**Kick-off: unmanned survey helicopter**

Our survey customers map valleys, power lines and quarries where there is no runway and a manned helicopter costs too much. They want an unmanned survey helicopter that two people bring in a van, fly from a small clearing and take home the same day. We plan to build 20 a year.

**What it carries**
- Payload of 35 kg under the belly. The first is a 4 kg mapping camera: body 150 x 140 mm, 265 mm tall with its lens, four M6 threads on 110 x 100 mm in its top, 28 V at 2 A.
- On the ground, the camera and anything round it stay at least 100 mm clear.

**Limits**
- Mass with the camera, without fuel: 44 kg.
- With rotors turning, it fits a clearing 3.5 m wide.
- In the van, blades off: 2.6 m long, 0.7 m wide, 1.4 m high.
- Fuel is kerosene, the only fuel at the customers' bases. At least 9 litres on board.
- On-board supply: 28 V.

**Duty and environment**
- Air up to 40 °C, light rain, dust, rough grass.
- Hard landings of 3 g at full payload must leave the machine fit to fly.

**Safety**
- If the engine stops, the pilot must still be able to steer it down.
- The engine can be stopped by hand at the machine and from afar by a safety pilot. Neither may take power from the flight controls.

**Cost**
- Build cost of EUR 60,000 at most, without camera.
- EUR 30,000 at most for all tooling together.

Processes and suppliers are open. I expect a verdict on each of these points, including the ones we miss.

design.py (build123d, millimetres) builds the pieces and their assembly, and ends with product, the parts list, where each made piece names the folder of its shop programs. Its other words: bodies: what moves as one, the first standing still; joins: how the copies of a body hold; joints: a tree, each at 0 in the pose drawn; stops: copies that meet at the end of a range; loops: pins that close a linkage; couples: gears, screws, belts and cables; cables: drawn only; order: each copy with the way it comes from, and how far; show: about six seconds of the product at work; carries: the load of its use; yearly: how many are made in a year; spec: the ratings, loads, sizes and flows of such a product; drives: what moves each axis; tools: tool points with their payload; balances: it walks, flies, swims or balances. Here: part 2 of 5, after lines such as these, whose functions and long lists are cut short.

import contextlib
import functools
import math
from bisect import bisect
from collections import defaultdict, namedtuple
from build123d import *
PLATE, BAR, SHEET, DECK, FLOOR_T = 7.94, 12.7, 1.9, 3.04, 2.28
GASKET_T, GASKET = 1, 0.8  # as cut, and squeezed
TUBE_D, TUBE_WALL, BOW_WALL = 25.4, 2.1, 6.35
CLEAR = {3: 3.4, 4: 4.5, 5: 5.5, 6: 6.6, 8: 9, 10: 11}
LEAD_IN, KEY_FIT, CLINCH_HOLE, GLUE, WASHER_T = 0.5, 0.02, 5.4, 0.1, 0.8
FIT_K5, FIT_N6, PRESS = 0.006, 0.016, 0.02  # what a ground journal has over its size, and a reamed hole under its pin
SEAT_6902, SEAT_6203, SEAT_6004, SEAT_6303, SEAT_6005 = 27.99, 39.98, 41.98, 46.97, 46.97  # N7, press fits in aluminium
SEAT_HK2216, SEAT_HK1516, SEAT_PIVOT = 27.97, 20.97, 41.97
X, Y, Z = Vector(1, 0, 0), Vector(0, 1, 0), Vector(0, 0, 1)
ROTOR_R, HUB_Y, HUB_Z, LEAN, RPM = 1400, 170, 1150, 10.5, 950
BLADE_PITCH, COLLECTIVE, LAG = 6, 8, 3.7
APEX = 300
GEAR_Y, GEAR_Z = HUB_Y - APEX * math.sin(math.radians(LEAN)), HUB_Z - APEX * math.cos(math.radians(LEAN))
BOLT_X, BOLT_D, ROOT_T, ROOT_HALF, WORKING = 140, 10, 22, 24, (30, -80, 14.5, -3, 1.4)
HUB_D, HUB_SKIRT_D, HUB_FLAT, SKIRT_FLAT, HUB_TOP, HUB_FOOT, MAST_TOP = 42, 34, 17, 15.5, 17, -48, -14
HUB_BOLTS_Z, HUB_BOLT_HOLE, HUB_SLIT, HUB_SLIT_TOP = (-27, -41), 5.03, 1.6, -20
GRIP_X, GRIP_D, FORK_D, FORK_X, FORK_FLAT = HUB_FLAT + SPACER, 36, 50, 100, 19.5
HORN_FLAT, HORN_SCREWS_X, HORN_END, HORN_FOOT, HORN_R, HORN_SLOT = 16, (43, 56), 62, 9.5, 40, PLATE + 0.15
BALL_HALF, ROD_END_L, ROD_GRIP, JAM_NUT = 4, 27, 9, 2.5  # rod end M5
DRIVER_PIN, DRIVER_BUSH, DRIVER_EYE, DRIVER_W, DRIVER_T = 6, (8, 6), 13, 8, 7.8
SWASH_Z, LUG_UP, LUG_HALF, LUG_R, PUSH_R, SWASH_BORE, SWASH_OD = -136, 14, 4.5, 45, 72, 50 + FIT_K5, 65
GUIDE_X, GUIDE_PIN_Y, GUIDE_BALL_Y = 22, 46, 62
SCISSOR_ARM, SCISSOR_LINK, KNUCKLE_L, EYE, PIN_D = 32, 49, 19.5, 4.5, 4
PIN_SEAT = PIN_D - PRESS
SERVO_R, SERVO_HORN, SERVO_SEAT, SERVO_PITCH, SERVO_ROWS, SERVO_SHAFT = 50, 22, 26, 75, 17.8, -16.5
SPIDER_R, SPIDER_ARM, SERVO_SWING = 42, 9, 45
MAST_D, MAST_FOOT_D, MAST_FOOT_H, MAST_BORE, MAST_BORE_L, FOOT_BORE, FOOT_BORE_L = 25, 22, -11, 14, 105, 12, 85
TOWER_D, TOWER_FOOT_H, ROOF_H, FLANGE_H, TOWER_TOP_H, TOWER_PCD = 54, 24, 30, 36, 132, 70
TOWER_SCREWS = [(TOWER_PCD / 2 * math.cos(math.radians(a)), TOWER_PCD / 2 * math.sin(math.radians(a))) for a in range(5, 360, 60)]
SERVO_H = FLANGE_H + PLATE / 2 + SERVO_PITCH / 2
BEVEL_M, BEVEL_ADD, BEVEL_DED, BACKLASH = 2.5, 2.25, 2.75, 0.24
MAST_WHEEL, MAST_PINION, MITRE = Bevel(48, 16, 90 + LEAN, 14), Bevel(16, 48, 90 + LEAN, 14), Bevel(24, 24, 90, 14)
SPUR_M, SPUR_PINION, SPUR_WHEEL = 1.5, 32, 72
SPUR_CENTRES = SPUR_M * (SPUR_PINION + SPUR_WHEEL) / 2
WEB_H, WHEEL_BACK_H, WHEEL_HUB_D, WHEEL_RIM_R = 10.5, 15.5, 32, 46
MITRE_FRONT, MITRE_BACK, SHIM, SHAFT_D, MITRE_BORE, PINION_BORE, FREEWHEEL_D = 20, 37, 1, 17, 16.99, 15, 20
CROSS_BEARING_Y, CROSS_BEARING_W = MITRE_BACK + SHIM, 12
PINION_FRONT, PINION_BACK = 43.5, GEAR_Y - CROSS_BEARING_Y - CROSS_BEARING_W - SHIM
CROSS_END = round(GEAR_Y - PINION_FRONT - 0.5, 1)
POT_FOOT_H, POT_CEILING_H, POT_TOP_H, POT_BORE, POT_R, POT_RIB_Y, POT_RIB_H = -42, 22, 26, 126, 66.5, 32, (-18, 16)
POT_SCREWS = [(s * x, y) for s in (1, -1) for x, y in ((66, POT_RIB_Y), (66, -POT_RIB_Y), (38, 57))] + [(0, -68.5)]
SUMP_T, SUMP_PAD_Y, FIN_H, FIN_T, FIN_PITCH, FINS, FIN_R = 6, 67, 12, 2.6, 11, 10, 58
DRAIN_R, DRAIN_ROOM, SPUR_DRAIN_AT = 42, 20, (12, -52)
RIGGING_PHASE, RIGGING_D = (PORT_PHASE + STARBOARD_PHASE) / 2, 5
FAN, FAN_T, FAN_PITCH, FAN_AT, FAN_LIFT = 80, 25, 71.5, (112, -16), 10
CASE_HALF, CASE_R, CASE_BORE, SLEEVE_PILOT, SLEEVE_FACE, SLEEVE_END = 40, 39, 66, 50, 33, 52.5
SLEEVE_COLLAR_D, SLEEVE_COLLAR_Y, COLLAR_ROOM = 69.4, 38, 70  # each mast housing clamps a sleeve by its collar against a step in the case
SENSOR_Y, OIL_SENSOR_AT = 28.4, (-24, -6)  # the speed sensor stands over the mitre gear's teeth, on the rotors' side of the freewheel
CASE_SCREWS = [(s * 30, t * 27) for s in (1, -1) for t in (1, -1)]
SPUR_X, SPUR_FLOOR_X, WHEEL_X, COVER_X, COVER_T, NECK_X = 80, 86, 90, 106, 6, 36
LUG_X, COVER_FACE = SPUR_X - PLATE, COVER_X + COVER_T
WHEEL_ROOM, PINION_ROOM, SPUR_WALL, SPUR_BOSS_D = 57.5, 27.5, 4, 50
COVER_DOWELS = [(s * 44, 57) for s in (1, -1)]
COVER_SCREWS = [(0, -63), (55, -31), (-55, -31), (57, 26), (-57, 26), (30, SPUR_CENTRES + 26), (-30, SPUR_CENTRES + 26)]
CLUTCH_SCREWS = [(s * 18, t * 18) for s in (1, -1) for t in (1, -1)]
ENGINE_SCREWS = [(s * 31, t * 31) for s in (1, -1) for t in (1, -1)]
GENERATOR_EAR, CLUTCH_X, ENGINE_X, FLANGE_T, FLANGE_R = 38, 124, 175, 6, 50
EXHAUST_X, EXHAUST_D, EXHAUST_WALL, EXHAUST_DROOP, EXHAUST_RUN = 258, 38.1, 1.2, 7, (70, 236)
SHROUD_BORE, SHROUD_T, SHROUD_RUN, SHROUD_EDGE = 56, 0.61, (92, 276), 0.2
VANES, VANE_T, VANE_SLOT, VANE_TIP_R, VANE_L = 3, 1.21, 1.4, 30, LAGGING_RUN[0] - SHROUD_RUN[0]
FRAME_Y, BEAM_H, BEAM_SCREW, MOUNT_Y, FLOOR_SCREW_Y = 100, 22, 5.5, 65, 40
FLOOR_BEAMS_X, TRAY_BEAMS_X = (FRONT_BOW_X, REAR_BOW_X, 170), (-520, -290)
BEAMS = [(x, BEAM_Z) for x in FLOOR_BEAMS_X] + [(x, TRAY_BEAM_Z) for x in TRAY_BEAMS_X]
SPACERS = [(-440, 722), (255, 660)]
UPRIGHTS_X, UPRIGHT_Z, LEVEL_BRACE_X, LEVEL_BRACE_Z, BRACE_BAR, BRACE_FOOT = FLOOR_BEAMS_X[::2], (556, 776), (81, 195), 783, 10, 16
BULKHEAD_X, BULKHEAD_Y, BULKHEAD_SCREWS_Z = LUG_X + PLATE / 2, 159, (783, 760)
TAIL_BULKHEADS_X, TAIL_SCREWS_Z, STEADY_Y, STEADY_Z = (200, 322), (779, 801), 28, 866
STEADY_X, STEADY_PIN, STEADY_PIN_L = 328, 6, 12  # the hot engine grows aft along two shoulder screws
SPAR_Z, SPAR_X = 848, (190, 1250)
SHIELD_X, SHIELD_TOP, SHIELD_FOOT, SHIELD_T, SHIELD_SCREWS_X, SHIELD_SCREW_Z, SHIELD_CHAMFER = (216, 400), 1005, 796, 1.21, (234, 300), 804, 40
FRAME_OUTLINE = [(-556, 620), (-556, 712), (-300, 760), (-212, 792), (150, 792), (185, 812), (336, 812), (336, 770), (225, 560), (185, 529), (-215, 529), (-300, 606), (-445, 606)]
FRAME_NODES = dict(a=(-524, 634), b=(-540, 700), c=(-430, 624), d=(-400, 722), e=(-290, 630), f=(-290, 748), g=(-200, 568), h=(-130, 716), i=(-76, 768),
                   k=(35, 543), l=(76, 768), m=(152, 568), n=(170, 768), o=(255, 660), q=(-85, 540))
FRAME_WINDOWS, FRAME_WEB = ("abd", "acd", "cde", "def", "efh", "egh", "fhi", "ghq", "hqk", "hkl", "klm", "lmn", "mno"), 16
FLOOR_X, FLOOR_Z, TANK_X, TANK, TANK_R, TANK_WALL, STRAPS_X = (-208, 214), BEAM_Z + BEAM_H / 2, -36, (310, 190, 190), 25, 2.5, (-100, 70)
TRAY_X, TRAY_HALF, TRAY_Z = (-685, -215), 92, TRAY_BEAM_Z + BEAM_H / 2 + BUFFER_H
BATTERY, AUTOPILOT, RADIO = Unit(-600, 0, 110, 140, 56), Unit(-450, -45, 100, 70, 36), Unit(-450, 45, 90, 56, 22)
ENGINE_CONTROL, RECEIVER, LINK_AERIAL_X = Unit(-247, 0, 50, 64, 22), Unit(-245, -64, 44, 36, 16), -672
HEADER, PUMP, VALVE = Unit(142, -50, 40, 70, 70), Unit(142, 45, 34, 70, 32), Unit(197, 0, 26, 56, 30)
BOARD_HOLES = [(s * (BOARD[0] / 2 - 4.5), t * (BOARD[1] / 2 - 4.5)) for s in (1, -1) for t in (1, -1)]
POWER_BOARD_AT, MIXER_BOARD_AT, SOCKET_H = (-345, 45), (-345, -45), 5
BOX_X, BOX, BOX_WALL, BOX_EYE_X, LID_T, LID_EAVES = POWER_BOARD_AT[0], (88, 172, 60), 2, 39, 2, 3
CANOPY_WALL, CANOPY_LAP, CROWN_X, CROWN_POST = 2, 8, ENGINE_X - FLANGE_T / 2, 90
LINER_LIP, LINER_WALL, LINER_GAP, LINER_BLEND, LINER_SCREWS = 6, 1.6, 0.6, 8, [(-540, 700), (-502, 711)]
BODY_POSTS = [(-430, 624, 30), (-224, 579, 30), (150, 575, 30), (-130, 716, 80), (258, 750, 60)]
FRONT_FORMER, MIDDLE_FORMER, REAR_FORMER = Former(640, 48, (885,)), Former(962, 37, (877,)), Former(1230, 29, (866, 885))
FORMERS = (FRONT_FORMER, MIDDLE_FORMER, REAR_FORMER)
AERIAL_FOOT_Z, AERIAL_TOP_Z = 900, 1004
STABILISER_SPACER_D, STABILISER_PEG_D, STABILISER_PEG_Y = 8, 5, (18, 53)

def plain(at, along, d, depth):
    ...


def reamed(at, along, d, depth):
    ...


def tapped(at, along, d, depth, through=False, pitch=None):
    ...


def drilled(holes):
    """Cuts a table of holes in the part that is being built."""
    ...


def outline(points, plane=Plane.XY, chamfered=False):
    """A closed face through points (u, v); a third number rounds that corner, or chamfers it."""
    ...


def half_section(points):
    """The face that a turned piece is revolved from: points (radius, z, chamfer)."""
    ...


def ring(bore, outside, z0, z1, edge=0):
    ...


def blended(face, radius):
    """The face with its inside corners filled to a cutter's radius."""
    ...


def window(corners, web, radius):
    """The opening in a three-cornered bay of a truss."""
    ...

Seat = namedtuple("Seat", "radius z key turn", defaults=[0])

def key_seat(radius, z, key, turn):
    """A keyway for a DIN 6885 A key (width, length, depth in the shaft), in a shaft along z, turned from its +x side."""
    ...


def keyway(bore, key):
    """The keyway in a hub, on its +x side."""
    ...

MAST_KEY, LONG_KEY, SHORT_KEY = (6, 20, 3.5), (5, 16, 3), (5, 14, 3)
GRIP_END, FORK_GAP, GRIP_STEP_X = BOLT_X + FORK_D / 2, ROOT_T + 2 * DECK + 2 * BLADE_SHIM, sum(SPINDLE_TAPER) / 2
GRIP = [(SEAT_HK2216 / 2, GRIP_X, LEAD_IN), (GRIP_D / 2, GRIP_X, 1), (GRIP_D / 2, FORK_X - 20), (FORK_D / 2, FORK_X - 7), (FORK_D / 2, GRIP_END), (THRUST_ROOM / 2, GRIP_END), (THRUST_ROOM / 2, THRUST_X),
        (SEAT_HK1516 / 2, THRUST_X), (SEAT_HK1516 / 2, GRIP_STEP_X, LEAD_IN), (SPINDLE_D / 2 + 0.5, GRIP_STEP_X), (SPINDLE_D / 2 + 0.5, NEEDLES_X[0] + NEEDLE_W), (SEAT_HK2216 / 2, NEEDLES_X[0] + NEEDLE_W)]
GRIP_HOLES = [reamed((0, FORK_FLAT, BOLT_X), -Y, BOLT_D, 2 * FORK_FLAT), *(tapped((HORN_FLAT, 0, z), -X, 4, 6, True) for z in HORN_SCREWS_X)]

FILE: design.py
def make_grip():
    with BuildPart() as grip:
        revolve(half_section(GRIP), Axis.Z)
        Box(60, 2 * FORK_FLAT, 400, mode=Mode.INTERSECT)
        extrude(outline([(-FORK_GAP / 2, FORK_X, 6), (FORK_GAP / 2, FORK_X, 6), (FORK_GAP / 2, 200), (-FORK_GAP / 2, 200)], Plane.YZ), amount=30, both=True, mode=Mode.SUBTRACT)
        with BuildSketch(Plane.XZ):
            with Locations((0, BOLT_X)):
                Rectangle(60, 40, align=(Align.CENTER, Align.MIN))
                Circle(FORK_D / 2 - 0.2, mode=Mode.SUBTRACT)
        extrude(amount=30, both=True, mode=Mode.SUBTRACT)
        with BuildSketch(Plane((HORN_FLAT, 0, 0), x_dir=Z, z_dir=X)):  # the slot's walls carry the horn's load
            SlotCenterPoint((GRIP_X, 0), (HORN_END, 0), HORN_SLOT)
        extrude(amount=5, mode=Mode.SUBTRACT)
        drilled(GRIP_HOLES)
    return grip.part


HORN_HOLES = [tapped((BALL_HALF, HORN_R, PLATE / 2), X, 5, 21, True), *(plain((x, HORN_FLAT + HORN_FOOT, PLATE / 2), -Y, CLEAR[4], HORN_FOOT) for x in HORN_SCREWS_X)]


def make_pitch_horn():
    top = HORN_FLAT + HORN_FOOT
    with BuildPart() as horn:
        extrude(outline([(24, HORN_FLAT), (HORN_END, HORN_FLAT), (HORN_END, top, 1), (36, top, 3), (18, HORN_R + 5, 3), (BALL_HALF, HORN_R + 5), (BALL_HALF, HORN_R - 5)]), amount=PLATE)
        drilled(HORN_HOLES)
    return horn.part


# Swashplate and links

SCISSOR_HALF, SCISSOR_GAP, SCISSOR_SLOT = 8, PLATE + 0.3, 10
SCISSOR_HOLES = [reamed((x, SCISSOR_HALF, PLATE / 2), -Y, PIN_D + 0.03, 2 * SCISSOR_HALF) for x in (0, SCISSOR_ARM)]


def make_scissor_arm():
    with BuildPart() as arm:
        with BuildSketch():
            with Locations((SCISSOR_ARM / 2, 0)):
                RectangleRounded(SCISSOR_ARM + 2 * EYE, 2 * SCISSOR_HALF, 1)
            with Locations((0, 0), (SCISSOR_ARM, 0)):
                RectangleRounded(2 * SCISSOR_SLOT, SCISSOR_GAP, 1.7, mode=Mode.SUBTRACT)
        extrude(amount=PLATE)
        drilled(SCISSOR_HOLES)
    return arm.part


KNUCKLE_HOLES = [reamed((0, 0, PLATE), -Z, PIN_SEAT, PLATE), tapped((KNUCKLE_L, 0, PLATE / 2), -X, 5, 11.5)]


def make_knuckle():
    with BuildPart() as knuckle:
        extrude(outline([(-EYE, -EYE, EYE), (KNUCKLE_L, -EYE), (KNUCKLE_L, EYE), (-EYE, EYE, EYE)]), amount=PLATE)
        drilled(KNUCKLE_HOLES)
    return knuckle.part


LUG_Z = (LUG_UP - LUG_HALF, LUG_UP + LUG_HALF)
LUG_RELIEF = 1.7  # room for the rod ends' eyes, which lean inward at high pitch
ROTATING_RING = [(SEAT_PIVOT / 2, -10, LEAD_IN), (SWASH_BORE / 2, -10, LEAD_IN), (SWASH_BORE / 2, -4.65), (24.25, -4.65), (24.25, -3.5), (SWASH_BORE / 2, -3.5), (SWASH_BORE / 2, 3.5), (27, 3.5), (27, LUG_Z[0]),
                 (LUG_R - 3, LUG_Z[0]), (LUG_R - 3, LUG_Z[1], LUG_RELIEF), (19.5, LUG_Z[1], LEAD_IN), (19.5, 8), (SEAT_PIVOT / 2, 8)]
ROTATING_RING_HOLES = [tapped((0, s * (LUG_R - BALL_HALF), LUG_UP), -Y * s, 5, 10) for s in (1, -1)]


def make_rotating_ring():
    with BuildSketch() as lugs:
        Circle(27.5)
        Rectangle(10, 2 * (LUG_R - BALL_HALF))
    with BuildPart() as swash:
        revolve(half_section(ROTATING_RING), Axis.Z)
        extrude(blended(lugs.face(), 4.5), amount=30, both=True, mode=Mode.INTERSECT)
        drilled(ROTATING_RING_HOLES)
    return swash.part


def quarters(point):
    return [Vector(point).rotate(Axis.Z, 90 * k) for k in range(4)]


STILL_RING_Z, STILL_GROOVE = (-6.5, 5.5), (SWASH_OD + 2, -4.65, -3.5)
STILL_RING_HOLES = [*(tapped(p, way, 5, 8, True) for p, way in zip(quarters((PUSH_R, BALL_HALF, 0)), quarters(Y))), tapped((GUIDE_X - BALL_HALF, GUIDE_BALL_Y, 0), -X, 5, 8, True)]


def make_still_ring():
    with BuildSketch() as lugs:
        Circle(37)
        with PolarLocations(0, 4):
            add(outline([(20, BALL_HALF), (PUSH_R + 5, BALL_HALF), (PUSH_R + 5, BALL_HALF + 8), (PUSH_R - 8, BALL_HALF + 8), (20, 23)]))
        with Locations((GUIDE_X - BALL_HALF, 20)):
            Rectangle(8, GUIDE_BALL_Y + 5 - 20, align=(Align.MAX, Align.MIN))
    with BuildPart() as swash:
        extrude(blended(lugs.face(), 4.5), amount=LUG_HALF, both=True)
        revolve(half_section(ring(0, 73, *STILL_RING_Z)), Axis.Z)
        revolve(half_section([(0, -7), (SWASH_OD / 2, -7), (SWASH_OD / 2, 3.5), (30.5, 3.5), (30.5, 6), (0, 6)]), Axis.Z, mode=Mode.SUBTRACT)
        revolve(half_section(ring(0, *STILL_GROOVE)), Axis.Z, mode=Mode.SUBTRACT)
        drilled(STILL_RING_HOLES)
    return swash.part


HORN_BALL = Vector(0, HORN_R, 0).rotate(Axis.X, -BLADE_PITCH)
PUSHROD_L = round(SWASH_Z + APEX - SERVO_H - SERVO_SHAFT) - 2 * (ROD_END_L - ROD_GRIP)
PITCH_ROD_L = round(HORN_BALL.Z - SWASH_Z - LUG_UP) - 2 * (ROD_END_L - ROD_GRIP)
ROD_THREAD = 13


def rod_threads(length):
    return [(0, ROD_THREAD), (length, length - ROD_THREAD)]


def make_pushrod():
    with BuildPart() as rod:
        revolve(half_section(ring(0, 5, 0, PUSHROD_L, LEAD_IN)), Axis.Z)
    return rod.part


def make_pitch_rod():
    with BuildPart() as rod:
        revolve(half_section(ring(0, 5, 0, PITCH_ROD_L, LEAD_IN)), Axis.Z)
    return rod.part


# One pitch link of each head is hinged on its horn, and so also turns the swashplate's upper ring.
DRIVER_CENTRES = (HORN_BALL - Vector(0, LUG_R, SWASH_Z + LUG_UP)).length
DRIVER_L = round(DRIVER_CENTRES - ROD_END_L - JAM_NUT - 0.05, 1)
DRIVER_HOLES = [reamed((0, 0, DRIVER_T), -Z, DRIVER_BUSH[0] - PRESS, DRIVER_T), tapped((DRIVER_L, 0, DRIVER_T / 2), -X, 5, 11.5)]


def make_driver_link():
    eye = DRIVER_EYE / 2
    half = [(-eye, -eye, eye), (eye, -eye, 10), (3 * eye, -DRIVER_W / 2, 10), (DRIVER_L, -DRIVER_W / 2)]
    with BuildPart() as link:
        extrude(outline(half + [(p[0], -p[1], *p[2:]) for p in half[::-1]]), amount=DRIVER_T)
        drilled(DRIVER_HOLES)
    return link.part


SERVO_SCREWS_R = (SERVO_R - SERVO_ROWS / 2, SERVO_R + SERVO_ROWS / 2)
SPIDER_BORE = TOWER_D + 0.06
SPIDER_HOLES = [*(tapped(p, way, 4, SPIDER_ARM, True) for r in SERVO_SCREWS_R for p, way in zip(quarters((r, SERVO_SEAT, PLATE / 2)), quarters(-Y))),
                reamed((GUIDE_X + PLATE / 2, GUIDE_PIN_Y, PLATE / 2), -X, PIN_SEAT, PLATE), *(plain((x, y, PLATE), -Z, CLEAR[5], PLATE) for x, y in TOWER_SCREWS)]


def make_servo_spider():
    with BuildSketch() as star:
        Circle(SPIDER_R - 0.5)
        with PolarLocations(0, 4):
            with Locations((20, SERVO_SEAT)):
                Rectangle(SERVO_R + 14 - 20, SPIDER_ARM, align=(Align.MIN, Align.MAX))
        with Locations((GUIDE_X, 25)):
            Rectangle(PLATE, GUIDE_PIN_Y + EYE - 25, align=(Align.CENTER, Align.MIN))
    with BuildPart() as spider:
        extrude(blended(star.face(), 2.5), amount=PLATE, dir=Z)
        drilled([plain((0, 0, PLATE), -Z, SPIDER_BORE, PLATE), *SPIDER_HOLES])
    return spider.part



COLLAR_Z, FOOT_Z = TOWER_TOP_H - APEX, MAST_FOOT_H - APEX
MAST_SLIDE, MAST_JOURNAL = MAST_D - 0.04, MAST_D + FIT_K5
MAST = [(MAST_BORE / 2, MAST_TOP, 1), (MAST_SLIDE / 2, MAST_TOP, 1), (MAST_SLIDE / 2, COLLAR_Z + 3), (15, COLLAR_Z + 3), (15, COLLAR_Z), (MAST_JOURNAL / 2, COLLAR_Z),
        (MAST_JOURNAL / 2, TOWER_FOOT_H - APEX, LEAD_IN), (MAST_FOOT_D / 2, TOWER_FOOT_H - APEX), (MAST_FOOT_D / 2, 1 - APEX), (9.2, 1 - APEX), (9.2, -1 - APEX), (10, -1 - APEX), (10, FOOT_Z, 0.8),
        (FOOT_BORE / 2, FOOT_Z, 1), (FOOT_BORE / 2, FOOT_Z + FOOT_BORE_L), (0, FOOT_Z + FOOT_BORE_L), (0, MAST_TOP - MAST_BORE_L), (MAST_BORE / 2, MAST_TOP - MAST_BORE_L)]
MAST_HOLES = [reamed((MAST_D / 2, 0, z), -X, HUB_BOLT_HOLE, MAST_D) for z in HUB_BOLTS_Z]
MAST_SEATS, MAST_THREAD = [Seat(MAST_FOOT_D / 2, 12.5 - APEX, MAST_KEY)], (20, 1, FOOT_Z, -1 - APEX)


def keyed_shaft(section, seats, holes):
    with BuildPart(mode=Mode.PRIVATE) as shaft:
        revolve(half_section(section), Axis.Z)
        for seat in seats:
            add(key_seat(*seat), mode=Mode.SUBTRACT)
        if holes:
            drilled(holes)
    return shaft.part


def make_mast():
    with BuildPart() as mast:
        add(keyed_shaft(MAST, MAST_SEATS, MAST_HOLES))
    return mast.part


def cone_of(gear):
    """A bevel gear's pitch angle in radians, and its cone distance."""
    shaft = math.radians(gear.shaft_angle)
    angle = math.atan2(math.sin(shaft), gear.mate / gear.teeth + math.cos(shaft))
    return angle, BEVEL_M * gear.teeth / 2 / math.sin(angle)


def on_cone(gear, height, size=1):
    """Radius and z of the point that stands so high over the pitch cone at the teeth's heel, scaled toward the apex."""
    angle, distance = cone_of(gear)
    return size * (distance * math.sin(angle) + height * math.cos(angle)), size * (distance * math.cos(angle) - height * math.sin(angle))


def toe(gear):
    return 1 - gear.face / cone_of(gear)[1]


def gap_edge(pitch_r, module, radius, thinner):
    """Half the angle of the gap between 20 degree involute teeth, at a radius."""
    def involute(r):
        a = math.acos(min(pitch_r * math.cos(math.radians(20)) / r, 1))
        return math.tan(a) - a
    return (math.pi * module / 2 + thinner) / 2 / pitch_r - involute(pitch_r) + involute(radius)


def bevel_flank(gear, count=6):
    """Points (across, height over the pitch cone) up one flank of a gap at the heel, from the root to above the tip."""
    angle, distance = cone_of(gear)
    pitch_r = distance * math.tan(angle)
    radii = [pitch_r - BEVEL_DED + (BEVEL_DED + BEVEL_ADD + 0.4) * k / count for k in range(count + 1)]
    return [(r * math.sin(a := gap_edge(pitch_r, BEVEL_M, r, BACKLASH / 2)), r * math.cos(a) - pitch_r) for r in radii]


def bevel_gaps(gear, first):
    """The gaps between a bevel gear's teeth; the first lies that many pitches from +x."""
    def section(size):
        def at(across, height):
            r, z = on_cone(gear, height, size)
            return Vector(r, across * size, z)
        left, right = ([at(s * u, v) for u, v in bevel_flank(gear)] for s in (1, -1))
        top = [at(s * bevel_flank(gear)[-1][0], BEVEL_ADD + 1.5) for s in (1, -1)]
        return Wire([Edge.make_spline(left), *Wire.make_polygon([left[-1], *top, right[-1]], close=False).edges(), Edge.make_spline(right[::-1]), Edge.make_line(right[0], left[0])])
    gap = Solid.make_loft([section(toe(gear) - 0.05), section(1.05)], ruled=True)
    return [gap.rotate(Axis.Z, 360 * (k + first) / gear.teeth) for k in range(gear.teeth)]


def cone_at_radius(gear, radius):
    r, z = on_cone(gear, BEVEL_ADD)
    return radius, z * radius / r


WHEEL_RIM = cone_at_radius(MAST_WHEEL, WHEEL_RIM_R)
MAST_WHEEL_BLANK = [(MAST_FOOT_D / 2, 0, LEAD_IN), (WHEEL_HUB_D / 2, 0, LEAD_IN), (WHEEL_HUB_D / 2, WHEEL_RIM[1]), WHEEL_RIM, on_cone(MAST_WHEEL, BEVEL_ADD), (59, WHEEL_BACK_H),
                    (WHEEL_HUB_D / 2 + 2, WHEEL_BACK_H), (WHEEL_HUB_D / 2, WHEEL_BACK_H + 2), (WHEEL_HUB_D / 2, TOWER_FOOT_H, LEAD_IN), (MAST_FOOT_D / 2, TOWER_FOOT_H, LEAD_IN)]
RIGGING_TURN = 270 - RIGGING_PHASE
MAST_WHEEL_HOLES = [plain(Vector(DRAIN_R, 0, WEB_H).rotate(Axis.Z, RIGGING_TURN), Z, RIGGING_D, WHEEL_BACK_H - WEB_H),
                    *(plain(Vector(32, 0, WEB_H).rotate(Axis.Z, RIGGING_TURN + a), Z, 20, WHEEL_BACK_H - WEB_H) for a in range(30, 360, 60))]
MAST_PINION_BLANK = [(PINION_BORE / 2, PINION_FRONT, LEAD_IN), (on_cone(MAST_PINION, BEVEL_ADD)[0] * PINION_FRONT / on_cone(MAST_PINION, BEVEL_ADD)[1], PINION_FRONT), on_cone(MAST_PINION, BEVEL_ADD),
                     on_cone(MAST_PINION, -4), (14, on_cone(MAST_PINION, -4)[1]), (14, PINION_BACK, LEAD_IN), (PINION_BORE / 2, PINION_BACK, LEAD_IN)]
MITRE_BLANK = [(MITRE_BORE / 2, MITRE_FRONT, LEAD_IN), (sum(on_cone(MITRE, BEVEL_ADD, toe(MITRE))) - MITRE_FRONT, MITRE_FRONT), on_cone(MITRE, BEVEL_ADD, toe(MITRE)), on_cone(MITRE, BEVEL_ADD),
               on_cone(MITRE, -4), (15, on_cone(MITRE, -4)[1]), (15, MITRE_BACK, LEAD_IN), (MITRE_BORE / 2, MITRE_BACK, LEAD_IN)]


def make_mast_wheel():
    with BuildPart() as wheel:
        revolve(half_section(MAST_WHEEL_BLANK), Axis.Z)
        revolve(half_section(ring(WHEEL_HUB_D, 2 * WHEEL_RIM_R, 1, WEB_H)), Axis.Z, mode=Mode.SUBTRACT)
        drilled(MAST_WHEEL_HOLES)
        add(keyway(MAST_FOOT_D, MAST_KEY), mode=Mode.SUBTRACT)
        add(bevel_gaps(MAST_WHEEL, 0), mode=Mode.SUBTRACT)
    return wheel.part


def make_mast_pinion():
    with BuildPart() as pinion:
        revolve(half_section(MAST_PINION_BLANK), Axis.Z)
        add(keyway(PINION_BORE, LONG_KEY), mode=Mode.SUBTRACT)
        add(bevel_gaps(MAST_PINION, 0.5), mode=Mode.SUBTRACT)
    return pinion.part


def make_mitre_gear():  # pressed on, over two keys
    with BuildPart() as gear:
        revolve(half_section(MITRE_BLANK), Axis.Z)
        add([keyway(MITRE_BORE, LONG_KEY).rotate(Axis.Z, seat.turn) for seat in MITRE_SEATS], mode=Mode.SUBTRACT)
        add(bevel_gaps(MITRE, 0.5), mode=Mode.SUBTRACT)
    return gear.part


STEP_Y, MITRE_KEY_AT, PINION_KEY_AT = CROSS_BEARING_Y + CROSS_BEARING_W - 0.5, 28.4, 60
MITRE_SEATS = [Seat(SHAFT_D / 2, MITRE_KEY_AT, LONG_KEY, turn) for turn in (0, 180)]
JOURNAL = SHAFT_D + FIT_K5
CROSS_SHAFT = [(0, -CROSS_END), (PINION_BORE / 2 - 0.01, -CROSS_END, LEAD_IN), (PINION_BORE / 2 - 0.01, -STEP_Y), (JOURNAL / 2, -STEP_Y, LEAD_IN), (JOURNAL / 2, -CROSS_BEARING_Y), (10, -CROSS_BEARING_Y),
               (10, MITRE_FRONT), (JOURNAL / 2, MITRE_FRONT), (JOURNAL / 2, STEP_Y, LEAD_IN), (PINION_BORE / 2 - 0.01, STEP_Y), (PINION_BORE / 2 - 0.01, CROSS_END, LEAD_IN), (0, CROSS_END)]
CROSS_SEATS = [*(Seat(PINION_BORE / 2, s * PINION_KEY_AT, LONG_KEY) for s in (-1, 1)), *MITRE_SEATS]
CROSS_HOLES = [tapped((0, 0, s * CROSS_END), -Z * s, 6, 17) for s in (1, -1)]


def make_cross_shaft():
    with BuildPart() as shaft:
        add(keyed_shaft(CROSS_SHAFT, CROSS_SEATS, CROSS_HOLES))
    return shaft.part


INPUT_BEARINGS_X, WHEEL_W, INPUT_END, TANG = (CROSS_BEARING_Y, WHEEL_X - SHIM - 12), 14, COVER_X + 3, (4, 3.5)
INPUT_COLLAR_X = INPUT_BEARINGS_X[0] + 14
CLIP_X, CLIP_GROOVE, REAR_JOURNAL, FREEWHEEL_JOURNAL = WHEEL_X + WHEEL_W, (19, 1.3), FREEWHEEL_D + FIT_K5, FREEWHEEL_D + FIT_N6
INPUT_SHAFT = [(0, MITRE_FRONT + 0.5), (JOURNAL / 2, MITRE_FRONT + 0.5, LEAD_IN), (JOURNAL / 2, INPUT_COLLAR_X), (11.5, INPUT_COLLAR_X), (11.5, INPUT_BEARINGS_X[1]),
               (REAR_JOURNAL / 2, INPUT_BEARINGS_X[1]), (REAR_JOURNAL / 2, WHEEL_X), (FREEWHEEL_JOURNAL / 2, WHEEL_X), (FREEWHEEL_JOURNAL / 2, CLIP_X), (CLIP_GROOVE[0] / 2, CLIP_X),
               (CLIP_GROOVE[0] / 2, CLIP_X + CLIP_GROOVE[1]), (FREEWHEEL_JOURNAL / 2, CLIP_X + CLIP_GROOVE[1]), (FREEWHEEL_JOURNAL / 2, INPUT_END, LEAD_IN), (0, INPUT_END)]
INPUT_HOLES = [tapped((0, 0, MITRE_FRONT + 0.5), Z, 6, 17)]


def make_input_shaft():
    with BuildPart() as shaft:
        add(keyed_shaft(INPUT_SHAFT, MITRE_SEATS, INPUT_HOLES))
        with Locations((0, 0, INPUT_END)):
            Box(30, TANG[0], 2 * TANG[1], mode=Mode.SUBTRACT)  # drives the generator
    return shaft.part


def spur_gaps(teeth, z0, z1):
    pitch_r = SPUR_M * teeth / 2
    radii = [pitch_r + SPUR_M * k for k in (-1.25, -0.8, -0.3, 0.3, 1.1)]
    left, right = ([Vector(r, 0, z0).rotate(Axis.Z, s * math.degrees(gap_edge(pitch_r, SPUR_M, r, BACKLASH / 3))) for r in radii] for s in (1, -1))
    gap = Solid.extrude(Face(Wire([Edge.make_spline(left), Edge.make_line(left[-1], right[-1]), Edge.make_spline(right[::-1]), Edge.make_line(right[0], left[0])])), Z * (z1 - z0))
    return [gap.rotate(Axis.Z, 360 * (k + 0.5) / teeth) for k in range(teeth)]


FREEWHEEL_SEAT = 46.98  # N6 for a CSK20
SPUR_WHEEL_BLANK = [(FREEWHEEL_SEAT / 2, WHEEL_X, LEAD_IN), (SPUR_M * (SPUR_WHEEL / 2 + 1), WHEEL_X), (SPUR_M * (SPUR_WHEEL / 2 + 1), CLIP_X), (FREEWHEEL_SEAT / 2, CLIP_X, LEAD_IN)]
SPUR_RECESS = (56, 96, WHEEL_X + WHEEL_W / 2, CLIP_X)
SPUR_WHEEL_HOLES = [plain(Vector(38, 0, CLIP_X).rotate(Axis.Z, a), -Z, 18, WHEEL_W) for a in range(0, 360, 45)]


def make_spur_wheel():
    with BuildPart() as wheel:
        revolve(half_section(SPUR_WHEEL_BLANK), Axis.Z)
        revolve(half_section(ring(*SPUR_RECESS)), Axis.Z, mode=Mode.SUBTRACT)
        drilled(SPUR_WHEEL_HOLES)
        add(spur_gaps(SPUR_WHEEL, WHEEL_X, CLIP_X), mode=Mode.SUBTRACT)
    return wheel.part


PINION_BEARINGS_X, PINION_X, PINION_END = (SPUR_FLOOR_X - 7, COVER_X + 1), (WHEEL_X - 1, CLIP_X + 1), CLUTCH_X + 18
PINION_SEATS = [Seat(7, CLUTCH_X + 9, SHORT_KEY)]
NOSE_SEAT, NOSE_FLOOR_X = 28.01, PINION_BEARINGS_X[0] - 0.5  # the nose bearing floats, so that the cover's gasket can't preload the pair


def pinion_shaft_section(stock=0):
    """The stock is left on the journals, to be ground off after hardening."""
    tip, journal, end = SPUR_M * (SPUR_PINION / 2 + 1), (15 + FIT_K5) / 2 + stock, (14 - PRESS) / 2 + stock
    return [(0, PINION_BEARINGS_X[0]), (journal, PINION_BEARINGS_X[0], LEAD_IN), (journal, SPUR_FLOOR_X), (9.5, SPUR_FLOOR_X), (9.5, PINION_X[0]), (tip, PINION_X[0]), (tip, PINION_X[1]), (9.5, PINION_X[1]),
            (9.5, PINION_BEARINGS_X[1]), (journal, PINION_BEARINGS_X[1]), (journal, CLUTCH_X), (end, CLUTCH_X), (end, PINION_END, LEAD_IN), (0, PINION_END)]


def make_pinion_shaft():
    with BuildPart() as shaft:
        add(keyed_shaft(pinion_shaft_section(), PINION_SEATS, []))
        add(spur_gaps(SPUR_PINION, *PINION_X), mode=Mode.SUBTRACT)
    return shaft.part


# Gearbox housings

def ring_groove(radius, z):
    """Points of a groove for a 1.5 mm O-ring on a spigot, toward +z."""
    return [(radius, z - 1), (radius - 1.15, z - 1), (radius - 1.15, z + 1), (radius, z + 1)]


TOWER_RING_H, SEAL_H, SLEEVE_RINGS, NECK_RING_X = 27, TOWER_FOOT_H + 12.5, (35.5, 42.5), 66
TOWER = [(SEAT_6005 / 2, TOWER_FOOT_H, LEAD_IN), (TOWER_D / 2 - 0.01, TOWER_FOOT_H, LEAD_IN), *ring_groove(TOWER_D / 2 - 0.01, TOWER_RING_H), (TOWER_D / 2 - 0.01, ROOF_H), (SPIDER_R, ROOF_H), (SPIDER_R, FLANGE_H, LEAD_IN),
         (TOWER_D / 2, FLANGE_H), (TOWER_D / 2, TOWER_TOP_H, 1), (SEAT_6005 / 2, TOWER_TOP_H, LEAD_IN), (SEAT_6005 / 2, TOWER_TOP_H - 12), (22, TOWER_TOP_H - 12), (22, SEAL_H + 9), (16, SEAL_H + 9), (16, SEAL_H + 7),
         (20, SEAL_H + 7), (20, TOWER_FOOT_H + 12, 0.3), (SEAT_6005 / 2, TOWER_FOOT_H + 12)]
TOWER_HOLES = [plain((x, y, ROOF_H), Z, CLEAR[5], FLANGE_H - ROOF_H) for x, y in TOWER_SCREWS]


def make_tower():
    with BuildPart() as tower:
        revolve(half_section(TOWER), Axis.Z)
        drilled(TOWER_HOLES)
    return tower.part


POT_PAD = Plane(Vector(0, GEAR_Y - CASE_HALF, 0).rotate(Axis.X, -LEAN), x_dir=X, z_dir=Y.rotate(Axis.X, -LEAN))
POT_HOLES = [*(tapped((x, y, POT_FOOT_H), Z, 4, 10) for x, y in POT_SCREWS), *(tapped((x, y, ROOF_H), -Z, 5, ROOF_H - POT_CEILING_H, True) for x, y in TOWER_SCREWS),
             *(tapped((s * LUG_X, t * POT_RIB_Y, h), -X * s, 5, 10) for s in (1, -1) for t in (1, -1) for h in POT_RIB_H)]


@functools.cache
def pot_outline(pad_y):
    with BuildSketch(mode=Mode.PRIVATE) as plan:
        Circle(POT_R)
        with Locations(*POT_SCREWS[2::3], POT_SCREWS[-1]):
            Circle(5)
        with Locations((0, POT_RIB_Y), (0, -POT_RIB_Y)):
            RectangleRounded(2 * LUG_X, 12, 1)
        RectangleRounded(64, pad_y, 1, align=(Align.CENTER, Align.MIN))
    return blended(plan.face(), 7.5)

def make_mast_housing():
    with BuildPart() as pot:
        extrude(pot_outline(83).moved(Pos(0, 0, POT_FOOT_H)), amount=POT_TOP_H - POT_FOOT_H, dir=Z)
        revolve(half_section(ring(0, 2 * SPIDER_R, POT_TOP_H, ROOF_H)), Axis.Z)
        revolve(half_section([(0, POT_FOOT_H), (POT_BORE / 2, POT_FOOT_H), (POT_BORE / 2, POT_CEILING_H), (TOWER_D / 2, POT_CEILING_H), (TOWER_D / 2, ROOF_H - LEAD_IN), (TOWER_D / 2 + LEAD_IN, ROOF_H), (0, ROOF_H)]),
                Axis.Z, mode=Mode.SUBTRACT)
        split(bisect_by=POT_PAD, keep=Keep.BOTTOM)
        with Locations(POT_PAD):
            Cylinder(SLEEVE_PILOT / 2, 60, mode=Mode.SUBTRACT)
            Cone(SLEEVE_PILOT / 2, SLEEVE_PILOT / 2 + LEAD_IN, LEAD_IN, align=(Align.CENTER, Align.CENTER, Align.MAX), mode=Mode.SUBTRACT)
        drilled(POT_HOLES)
    return pot.part


SUMP_HOLES = [tapped((0, -DRAIN_R, 0), Z, 6, SUMP_T, True), *(plain((x, y, 0), Z, CLEAR[4], SUMP_T) for x, y in POT_SCREWS)]


def sump_fins():
    with BuildSketch(mode=Mode.PRIVATE) as fins:
        for y in (FIN_PITCH * (k - (FINS - 1) / 2) for k in range(FINS)):
            with Locations((0, y)):
                Rectangle(2 * round(math.sqrt(FIN_R ** 2 - y ** 2)), FIN_T)
        with Locations((0, -DRAIN_R)):
            Rectangle(DRAIN_ROOM, DRAIN_ROOM, mode=Mode.SUBTRACT)
    return fins.sketch


def make_sump_cover():
    with BuildPart() as cover:
        extrude(pot_outline(SUMP_PAD_Y), amount=SUMP_T, dir=Z)
        extrude(sump_fins(), amount=FIN_H, dir=-Z)
        drilled(SUMP_HOLES)
    return cover.part


def make_sump_gasket():
    with BuildPart() as gasket:
        with BuildSketch():
            add(pot_outline(SUMP_PAD_Y))
            Circle(POT_BORE / 2, mode=Mode.SUBTRACT)
            with Locations(*POT_SCREWS):
                Circle(CLEAR[4] / 2, mode=Mode.SUBTRACT)
        extrude(amount=GASKET_T, dir=Z)
    return gasket.part


CASE_HOLES = [tapped((LUG_X, y, z), -X, 5, 13) for y, z in CASE_SCREWS]
CASE_PORTS = [tapped((0, 0, CASE_R), -Z, 12, 7, True, 1.5), tapped((-CASE_R, 0, 0), X, 16, 7.5, True, 1.5),  # breather, sight glass
              *(tapped((-CASE_R, y, z), X, 6, 8, True, 0.75) for y, z in ((SENSOR_Y, 0), OIL_SENSOR_AT))]


def make_gear_case():
    mouth = [(COLLAR_ROOM / 2, CASE_HALF), (COLLAR_ROOM / 2, SLEEVE_COLLAR_Y), (CASE_BORE / 2 + LEAD_IN, SLEEVE_COLLAR_Y), (CASE_BORE / 2, SLEEVE_COLLAR_Y - LEAD_IN)]
    with BuildPart() as case:
        extrude(outline([(-CASE_R, -CASE_R, 26), (LUG_X, -CASE_R), (LUG_X, CASE_R), (-CASE_R, CASE_R, 26)], Plane.XZ), amount=CASE_HALF, both=True)
        revolve(outline([(0, CASE_HALF), *mouth, *[(r, -y) for r, y in mouth[::-1]], (0, -CASE_HALF)]), Axis.Y, mode=Mode.SUBTRACT)
        revolve(outline([(5, 0), (LUG_X, 0), (LUG_X, CASE_BORE / 2 + LEAD_IN), (LUG_X - LEAD_IN, CASE_BORE / 2), (5, CASE_BORE / 2)]), Axis.X, mode=Mode.SUBTRACT)
        drilled(CASE_HOLES + CASE_PORTS)
    return case.part


SLEEVE = [(SEAT_6203 / 2, SLEEVE_FACE, LEAD_IN), (CASE_BORE / 2 - 0.01, SLEEVE_FACE, LEAD_IN), *ring_groove(CASE_BORE / 2 - 0.01, SLEEVE_RINGS[0]), (CASE_BORE / 2 - 0.01, SLEEVE_COLLAR_Y),
          (SLEEVE_COLLAR_D / 2, SLEEVE_COLLAR_Y), (SLEEVE_COLLAR_D / 2, CASE_HALF), (SLEEVE_PILOT / 2 - 0.01, CASE_HALF),
          *ring_groove(SLEEVE_PILOT / 2 - 0.01, SLEEVE_RINGS[1]), (SLEEVE_PILOT / 2 - 0.01, SLEEVE_END, 1), (17.5, SLEEVE_END),
          (17.5, CROSS_BEARING_Y + CROSS_BEARING_W), (SEAT_6203 / 2, CROSS_BEARING_Y + CROSS_BEARING_W)]


def make_bearing_sleeve():
    with BuildPart() as sleeve:
        revolve(half_section(SLEEVE), Axis.Z)
    return sleeve.part


def round_both_gears(wall):
    """The outline that wraps the spur wheel and its pinion."""
    big, small = WHEEL_ROOM + wall, PINION_ROOM + wall
    rise = (big - small) / SPUR_CENTRES
    run = math.sqrt(1 - rise * rise)
    low, high = Vector(big * run, big * rise), Vector(small * run, SPUR_CENTRES + small * rise)
    left_low, left_high = Vector(-low.X, low.Y), Vector(-high.X, high.Y)
    return Face(Wire([Edge.make_line(low, high), Edge.make_three_point_arc(high, (0, SPUR_CENTRES + small), left_high), Edge.make_line(left_high, left_low), Edge.make_three_point_arc(left_low, (0, -big), low)]))


@functools.cache
def spur_outline():
    with BuildSketch(mode=Mode.PRIVATE) as plan:
        add(round_both_gears(SPUR_WALL))
        with Locations(*COVER_SCREWS, *COVER_DOWELS):
            Circle(5)
        with Locations(*[(x * 0.82, SPUR_CENTRES + (y - SPUR_CENTRES) * 0.82) for x, y in COVER_SCREWS[-2:]]):
            Circle(5)
    return blended(plan.face(), 7.5)


def seat(d, mouth, floor, y=0):
    """A bore along z with its lead-in."""
    way = math.copysign(LEAD_IN, floor - mouth)
    return Solid.revolve(half_section([(0, mouth), (d / 2 + LEAD_IN, mouth), (d / 2, mouth + way), (d / 2, floor), (0, floor)]), 360, Axis.Z).moved(Pos(0, y, 0))


SPUR_RIM_X, NECK_BORE, NECK_GROOVE = COVER_X - GASKET, 37, (CASE_BORE - 2.3, NECK_RING_X - 1, NECK_RING_X + 1)
SPUR_CASE_HOLES = [*(tapped((x, y, SPUR_RIM_X), -Z, 4, 11) for x, y in COVER_SCREWS), *(plain((x, y, SPUR_FLOOR_X), -Z, CLEAR[5], SPUR_FLOOR_X - SPUR_X) for x, y in CASE_SCREWS),
                   *(reamed((x, y, SPUR_RIM_X), -Z, PIN_SEAT, SPUR_RIM_X - SPUR_X) for x, y in COVER_DOWELS)]


def make_spur_case():
    with BuildPart() as case:
        extrude(spur_outline().moved(Pos(0, 0, SPUR_X)), amount=SPUR_RIM_X - SPUR_X, dir=Z)
        extrude(round_both_gears(0).moved(Pos(0, 0, SPUR_FLOOR_X)), amount=30, dir=Z, mode=Mode.SUBTRACT)
        revolve(half_section([(0, NECK_X), (CASE_BORE / 2 - 0.01, NECK_X, LEAD_IN), *ring_groove(CASE_BORE / 2 - 0.01, NECK_RING_X), (CASE_BORE / 2 - 0.01, SPUR_X + 1), (SPUR_BOSS_D / 2, SPUR_X + 1),
                              (SPUR_BOSS_D / 2, WHEEL_X - SHIM), (0, WHEEL_X - SHIM)]), Axis.Z)
        with Locations((0, SPUR_CENTRES, SPUR_X)):
            Cylinder(18, 10)
        add([seat(SEAT_6303, NECK_X, INPUT_COLLAR_X), seat(SEAT_6004, WHEEL_X - SHIM, INPUT_BEARINGS_X[1]), seat(NOSE_SEAT, SPUR_FLOOR_X, NOSE_FLOOR_X, SPUR_CENTRES)], mode=Mode.SUBTRACT)
        drilled([plain((0, 0, NECK_X), Z, NECK_BORE, WHEEL_X - NECK_X), plain((0, SPUR_CENTRES, NOSE_FLOOR_X), -Z, 24, 1), *SPUR_CASE_HOLES])
    return case.part


def make_spur_gasket():
    with BuildPart() as gasket:
        with BuildSketch():
            add(spur_outline())
            add(round_both_gears(0), mode=Mode.SUBTRACT)
            with Locations(*COVER_SCREWS, *COVER_DOWELS):
                Circle(CLEAR[4] / 2, mode=Mode.SUBTRACT)
        extrude(amount=GASKET_T, dir=Z)
    return gasket.part


COVER_HOLES = [*(plain((x, y, COVER_FACE), -Z, CLEAR[4], COVER_T) for x, y in COVER_SCREWS), *(tapped((x, y + SPUR_CENTRES, COVER_FACE), -Z, 4, COVER_T, True) for x, y in CLUTCH_SCREWS),
               *(tapped((s * GENERATOR_EAR, 0, COVER_FACE), -Z, 4, COVER_T, True) for s in (1, -1)), tapped((*SPUR_DRAIN_AT, COVER_FACE), -Z, 6, COVER_T, True),
               *(reamed((x, y, COVER_FACE), -Z, PIN_D + PRESS, COVER_T) for x, y in COVER_DOWELS)]


def make_spur_cover():
    with BuildPart() as cover:
        extrude(spur_outline().moved(Pos(0, 0, COVER_X)), amount=COVER_T, dir=Z)
        with Locations((0, SPUR_CENTRES, COVER_X)):
            Cylinder(19.99, CLUTCH_X - 1 - COVER_X, align=(Align.CENTER, Align.CENTER, Align.MIN))
        add([seat(SEAT_6902, COVER_X, PINION_BEARINGS_X[1] + 7, SPUR_CENTRES), seat(24, COVER_FACE, COVER_X)], mode=Mode.SUBTRACT)
        add(seat(26, CLUTCH_X - 1, COVER_X, SPUR_CENTRES), mode=Mode.SUBTRACT)
        drilled(COVER_HOLES)
    return cover.part


CLUTCH_HOUSING = [(20, COVER_FACE, LEAD_IN), (35, COVER_FACE, LEAD_IN), (35, ENGINE_X - FLANGE_T - 2), (37, ENGINE_X - FLANGE_T), (FLANGE_R, ENGINE_X - FLANGE_T, LEAD_IN), (FLANGE_R, ENGINE_X, LEAD_IN),
                  (32, ENGINE_X, LEAD_IN), (32, COVER_FACE + 5), (20, COVER_FACE + 5)]
CLUTCH_HOUSING_HOLES = [*(plain((x, y, COVER_FACE), Z, CLEAR[4], 5) for x, y in CLUTCH_SCREWS), *(tapped((x, y, ENGINE_X), -Z, 5, FLANGE_T, True) for x, y in ENGINE_SCREWS),
                        *(plain(way * 35 + Z * (CLUTCH_X + 18), -way, 20, 6) for way in quarters(X)), tapped((0, FLANGE_R, CROWN_X), -Y, 4, 8)]


def make_clutch_housing():
    with BuildPart() as housing:
        revolve(half_section(CLUTCH_HOUSING), Axis.Z)
        drilled(CLUTCH_HOUSING_HOLES)
    return housing.part


EXHAUST_MITRE = 20


def make_exhaust_pipe():
    with BuildPart() as pipe:
        revolve(half_section(ring(EXHAUST_D - 2 * EXHAUST_WALL, EXHAUST_D, EXHAUST_RUN[0], EXHAUST_RUN[1] + 20)), Axis.Z)
        split(bisect_by=Plane((0, 0, EXHAUST_RUN[1]), z_dir=Z.rotate(Axis.Y, EXHAUST_MITRE)), keep=Keep.BOTTOM)
    return pipe.part


VANE_TURNS = [360 * (k + 0.5) / VANES for k in range(VANES)]


def make_exhaust_shroud():  # rolled, with its TIG welded seam aft
    with BuildPart() as shroud:
        revolve(half_section(ring(SHROUD_BORE, SHROUD_BORE + 2 * SHROUD_T, SHROUD_RUN[0], SHROUD_RUN[1] + 20)), Axis.Z)
        split(bisect_by=Plane((0, 0, SHROUD_RUN[1]), z_dir=Z.rotate(Axis.Y, EXHAUST_MITRE)), keep=Keep.BOTTOM)
        chamfer(shroud.faces().sort_by(Axis.Z)[-1].edges(), SHROUD_EDGE)
        with BuildSketch(Plane.XY.offset(SHROUD_RUN[0])):
            with PolarLocations(SHROUD_BORE / 2, VANES, VANE_TURNS[0]):
                Rectangle(4 * SHROUD_T, VANE_SLOT)
        extrude(amount=VANE_L, mode=Mode.SUBTRACT)
    return shroud.part


def make_shroud_vane():
    with BuildPart() as vane:
        with BuildSketch():
            Rectangle(VANE_TIP_R - EXHAUST_D / 2, VANE_L, align=Align.MIN)
        extrude(amount=VANE_T)
    return vane.part



FRAME_M5 = ([(x, z + s * BEAM_SCREW) for x, z in BEAMS for s in (1, -1)] + [(s * BULKHEAD_X, z) for s in (1, -1) for z in BULKHEAD_SCREWS_Z]
            + [(x, z) for x in TAIL_BULKHEADS_X for z in TAIL_SCREWS_Z])
BRACE_SCREWS = ([(x, z + way * (BEAM_H / 2 + s * BEAM_SCREW)) for x in UPRIGHTS_X for z, way in zip(UPRIGHT_Z, (1, -1)) for s in (1, -1)]
                + [(t * (x + way * (BEAM_H / 2 + s * BEAM_SCREW)), LEVEL_BRACE_Z) for t in (1, -1) for x, way in zip(LEVEL_BRACE_X, (1, -1)) for s in (1, -1)])
FRAME_NUTS = [(x, z) for x, z, _ in BODY_POSTS] + LINER_SCREWS + [(x, SHIELD_SCREW_Z) for x in SHIELD_SCREWS_X]
SIDE_FRAME_HOLES = [plain((x, z, SHEET), -Z, CLINCH_HOLE, SHEET) for x, z in FRAME_NUTS]


def make_side_frame():
    with BuildPart() as side:
        with BuildSketch():
            add(outline([(*p, 6) for p in FRAME_OUTLINE]))
            add([window([FRAME_NODES[n] for n in bay], FRAME_WEB, 7) for bay in FRAME_WINDOWS], mode=Mode.SUBTRACT)
            with Locations(*FRAME_M5, *BRACE_SCREWS):
                Circle(CLEAR[5] / 2, mode=Mode.SUBTRACT)
            with Locations(*SPACERS):
                Circle(CLEAR[4] / 2, mode=Mode.SUBTRACT)
        extrude(amount=SHEET)
        drilled(SIDE_FRAME_HOLES)
    return side.part


BEAM_HOLES = [h for s in (1, -1) for h in (*(tapped((s * FRAME_Y, t * BEAM_SCREW, BAR / 2), -X * s, 5, 12) for t in (1, -1)),
                                           tapped((s * MOUNT_Y, BEAM_H / 2, BAR / 2), -Y, 6, BEAM_H, True), tapped((s * FLOOR_SCREW_Y, BEAM_H / 2, BAR / 2), -Y, 4, 10))]


def make_cross_beam():
    with BuildPart() as beam:
        with BuildSketch():
            Rectangle(2 * FRAME_Y, BEAM_H)
            with Locations((0, -BEAM_H / 2)):
                RectangleRounded(2 * MOUNT_Y - 28, 12, 5, mode=Mode.SUBTRACT)
        extrude(amount=BAR)
        drilled(BEAM_HOLES)
    return beam.part


def brace_holes(span):
    foot = (span[1] - span[0] - BEAM_H) / 2
    return [tapped((s * FRAME_Y, t * foot + u * BEAM_SCREW, PLATE / 2), -X * s, 5, 12) for s in (1, -1) for t in (1, -1) for u in (1, -1)]


def cross_brace(span):
    foot = (span[1] - span[0] - BEAM_H) / 2
    with BuildSketch(mode=Mode.PRIVATE) as cross:
        for s in (1, -1):
            Rectangle(2 * math.hypot(FRAME_Y, foot), BRACE_BAR, rotation=s * math.degrees(math.atan2(foot, FRAME_Y)))
        with GridLocations(2 * FRAME_Y - BRACE_FOOT, 2 * foot, 2, 2):
            Rectangle(BRACE_FOOT, BEAM_H)
        Rectangle(2 * FRAME_Y, span[1] - span[0], mode=Mode.INTERSECT)
    with BuildPart(mode=Mode.PRIVATE) as brace:
        extrude(blended(cross.face(), 3), amount=PLATE, dir=Z)
        drilled(brace_holes(span))
    return brace.part


def make_upright_brace():
    with BuildPart() as brace:
        add(cross_brace(UPRIGHT_Z))
    return brace.part


def make_level_brace():
    with BuildPart() as brace:
        add(cross_brace(LEVEL_BRACE_X))
    return brace.part


SPACER_D = 9.525
FRAME_SPACER = ring(0, SPACER_D, -FRAME_Y, FRAME_Y, LEAD_IN)
FRAME_SPACER_HOLES = [tapped((0, 0, s * FRAME_Y), -Z * s, 4, 11) for s in (1, -1)]


def make_frame_spacer():
    with BuildPart() as spacer:
        revolve(half_section(FRAME_SPACER), Axis.Z)
        drilled(FRAME_SPACER_HOLES)
    return spacer.part


POT_BOLTS = [(s * (GEAR_Y - p.Y), p.Z) for s in (1, -1) for t in (1, -1) for h in POT_RIB_H for p in [Vector(0, t * POT_RIB_Y, h).rotate(Axis.X, LEAN)]]
FAN_SCREWS = [(s * (FAN_AT[0] + u * FAN_PITCH / 2), FAN_AT[1] + v * FAN_PITCH / 2) for s in (1, -1) for u, v in ((-1, -1), (-1, 1), (1, 1))]
BULKHEAD_HOLES = [*(tapped((s * FRAME_Y, z - GEAR_Z, PLATE / 2), -X * s, 5, 12) for s in (1, -1) for z in BULKHEAD_SCREWS_Z), *(tapped((y, z, PLATE), -Z, 4, PLATE, True) for y, z in FAN_SCREWS),
                  *(plain((y, z, PLATE), -Z, CLEAR[5], PLATE) for y, z in POT_BOLTS + CASE_SCREWS)]
BULKHEAD_WINDOWS = [[(95, 20), (138, 10), (133, -28), (92, -47)], [(42, 25), (70, 21), (66, -16), (71, -42), (42, -30)], [(8, -44), (30, -41), (66, -57), (81, -63), (81, -80)], [(6, -56), (62, -89), (6, -89)]]
HOSE_ROOM = 6  # the lower edge is arched over the tank's strap and hoses


def make_gearbox_bulkhead():
    foot = BULKHEAD_SCREWS_Z[1] - GEAR_Z - 9
    half = [(76, foot + HOSE_ROOM, 4), (82, foot, 2), (FRAME_Y, foot), (FRAME_Y, -60, 5), (BULKHEAD_Y, -30, 5), (BULKHEAD_Y, 27, 5), (85, 36, 20), (36, 42, 20)]
    with BuildPart() as bulkhead:
        with BuildSketch():
            add(outline(half + [(-p[0], *p[1:]) for p in half[::-1]]))
            Circle(CASE_BORE / 2 + 0.5, mode=Mode.SUBTRACT)
            for s in (1, -1):
                for bay in BULKHEAD_WINDOWS:
                    add(outline([(s * y, z, 3) for y, z in bay]), mode=Mode.SUBTRACT)
        extrude(amount=PLATE)
        drilled(BULKHEAD_HOLES)
    return bulkhead.part


SPAR_BOSS = 20
SPAR_BORE = TUBE_D + 0.3
# In each bulkhead and former a long set screw passes the spar's near wall, which pins it, and presses the far wall into the bore.
SPAR_SCREW = tapped((0, SPAR_BOSS, PLATE / 2), -Y, 4, SPAR_BOSS - SPAR_BORE / 2 + 0.3, True)
TAIL_BULKHEAD_HOLES = [SPAR_SCREW, *(tapped((s * FRAME_Y, z - SPAR_Z, PLATE / 2), -X * s, 5, 12) for s in (1, -1) for z in TAIL_SCREWS_Z),
                       *(plain((s * STEADY_Y, STEADY_Z - SPAR_Z, PLATE), -Z, STEADY_PIN + 0.2, PLATE) for s in (1, -1))]


def make_tail_bulkhead():
    foot, knee = TAIL_SCREWS_Z[0] - SPAR_Z - 8, TAIL_SCREWS_Z[1] - SPAR_Z + 8
    half = [(FRAME_Y, foot), (FRAME_Y, knee, 3), (STEADY_Y + 7, 26, 5), (STEADY_Y - 7, 26, 3), (14, SPAR_BOSS, 3)]
    with BuildPart() as bulkhead:
        with BuildSketch():
            add(outline(half + [(-p[0], *p[1:]) for p in half[::-1]]))
            Circle(SPAR_BORE / 2, mode=Mode.SUBTRACT)
            add(outline([(-12, -SPAR_BOSS, 3), (12, -SPAR_BOSS, 3), (66, foot + 10, 4), (-66, foot + 10, 4)]), mode=Mode.SUBTRACT)
            for s in (1, -1):
                add(outline([(s * 30, 12, 4), (s * 24, -15, 4), (s * 81, -63, 4), (s * 81, -36, 4)]), mode=Mode.SUBTRACT)
        extrude(amount=PLATE)
        drilled(TAIL_BULKHEAD_HOLES)
    return bulkhead.part


SPAR_HOLES = [plain((x, 0, TUBE_D / 2), -Z, 4.2, 4) for x in TAIL_BULKHEADS_X] + [plain((former.x, 0, -TUBE_D / 2), Z, 4.2, 4) for former in FORMERS]


def make_tail_spar():
    with BuildPart() as spar:
        with BuildSketch(Plane.YZ.offset(SPAR_X[0])):
            Circle(TUBE_D / 2)
            Circle(TUBE_D / 2 - TUBE_WALL, mode=Mode.SUBTRACT)
        extrude(amount=SPAR_X[1] - SPAR_X[0])
        drilled(SPAR_HOLES)
    return spar.part


FORMER_FOOT = 19


def former_holes(former):
    holes = [tapped((s * former.half, former.screws_z[-1] - SPAR_Z, PLATE / 2), -X * s, 4, 11) for s in (1, -1)]
    holes += [reamed((s * former.half, z - SPAR_Z, PLATE / 2), -X * s, STABILISER_PEG_D + PRESS, former.half - STABILISER_PEG_Y[0] + 1) for s in (1, -1) for z in former.screws_z[:-1]]
    holes += [tapped((0, -FORMER_FOOT, PLATE / 2), Y, 4, FORMER_FOOT - SPAR_BORE / 2 + 0.3, True)]
    return holes + [tapped((0, AERIAL_FOOT_Z - SPAR_Z, PLATE / 2), -Y, 5, 12)] * (former is MIDDLE_FORMER)


def boom_former(former):
    low, high = former.screws_z[0] - SPAR_Z - 4.5, former.screws_z[-1] - SPAR_Z + 4.5
    half = [(9, -FORMER_FOOT, 4), (18, -9, 4), (20, low, 2), (former.half, low), (former.half, high)]
    if former is MIDDLE_FORMER:
        half += [(6, high, 3), (6, AERIAL_FOOT_Z - SPAR_Z)]
    with BuildPart(mode=Mode.PRIVATE) as rib:
        with BuildSketch():
            add(outline(half + [(-p[0], *p[1:]) for p in half[::-1]]))
            Circle(SPAR_BORE / 2, mode=Mode.SUBTRACT)
        extrude(amount=PLATE)
        drilled(former_holes(former))
    return rib.part


def make_front_former():
    with BuildPart() as rib:
        add(boom_former(FRONT_FORMER))
    return rib.part


def make_middle_former():
    with BuildPart() as rib:
        add(boom_former(MIDDLE_FORMER))
    return rib.part


def make_rear_former():
    with BuildPart() as rib:
        add(boom_former(REAR_FORMER))
        for h in former_holes(REAR_FORMER):
            if h.kind == "reamed":  # the pegs' holes end in the drill's point
                add(Solid.make_cone(h.d / 2 - 0.1, 0, 0.3 * h.d, Plane(h.at + h.along * h.depth, z_dir=h.along)), mode=Mode.SUBTRACT)
    return rib.part


def unit_screws(unit):
    if unit.length > unit.width:
        return [(unit.x + s * (unit.length / 2 - 8), unit.y) for s in (1, -1)]
    return [(unit.x, unit.y + s * (unit.width / 2 - 8)) for s in (1, -1)]


FLOOR_SCREWS = [(x, s * FLOOR_SCREW_Y) for x in FLOOR_BEAMS_X[::2] for s in (1, -1)]
TRAY_UNITS, FUEL_UNITS = [AUTOPILOT, RADIO, ENGINE_CONTROL, RECEIVER], [HEADER, PUMP, VALVE]
TRAY_BUFFERS = [(x, s * MOUNT_Y) for x in TRAY_BEAMS_X for s in (1, -1)]
BOARD_POSTS = [(x + u, y + v) for x, y in (POWER_BOARD_AT, MIXER_BOARD_AT) for u, v in BOARD_HOLES]
BOX_POSTS = [(BOX_X + s * BOX_EYE_X, 0) for s in (1, -1)]
TRAY_HOLES = [*(tapped((x, y, DECK), -Z, 3, DECK, True) for x, y in BOARD_POSTS), *(tapped((x, y, DECK), -Z, 4, DECK, True) for x, y in BOX_POSTS), tapped((LINK_AERIAL_X, 0, DECK), -Z, 6, DECK, True, 0.75)]
STRAP_W, STRAP_T = 25, 1.2


def make_tank_floor():
    with BuildPart() as floor:
        with BuildSketch():
            with Locations((sum(FLOOR_X) / 2, 0)):
                RectangleRounded(FLOOR_X[1] - FLOOR_X[0], TANK[1], 8)
            with Locations((-150, 0), (-32, 0)):
                with GridLocations(0, 76, 1, 2):
                    RectangleRounded(60, 56, 10, mode=Mode.SUBTRACT)
            with Locations(*FLOOR_SCREWS, *[p for unit in FUEL_UNITS for p in unit_screws(unit)]):
                Circle(CLEAR[4] / 2, mode=Mode.SUBTRACT)
        extrude(amount=FLOOR_T)
    return floor.part


def make_avionics_tray():
    with BuildPart() as tray:
        with BuildSketch():
            add(outline([(TRAY_X[0], -TRAY_HALF, 25), (TRAY_X[1], -TRAY_HALF, 8), (TRAY_X[1], TRAY_HALF, 8), (TRAY_X[0], TRAY_HALF, 25)]))
            with Locations(*[(u.x, u.y) for u in (AUTOPILOT, RADIO)], *[(BATTERY.x, s * BATTERY.width / 4) for s in (1, -1)]):
                RectangleRounded(54, 44, 8, mode=Mode.SUBTRACT)
            with Locations(*[(BATTERY.x, s * (BATTERY.width / 2 + 2)) for s in (1, -1)]):
                Rectangle(STRAP_W + 2, 4, mode=Mode.SUBTRACT)
            with Locations(*TRAY_BUFFERS):
                Circle(CLEAR[6] / 2, mode=Mode.SUBTRACT)
            with Locations(*[p for unit in TRAY_UNITS for p in unit_screws(unit)]):
                Circle(CLEAR[4] / 2, mode=Mode.SUBTRACT)
        extrude(amount=DECK)
        drilled(TRAY_HOLES)
    return tray.part
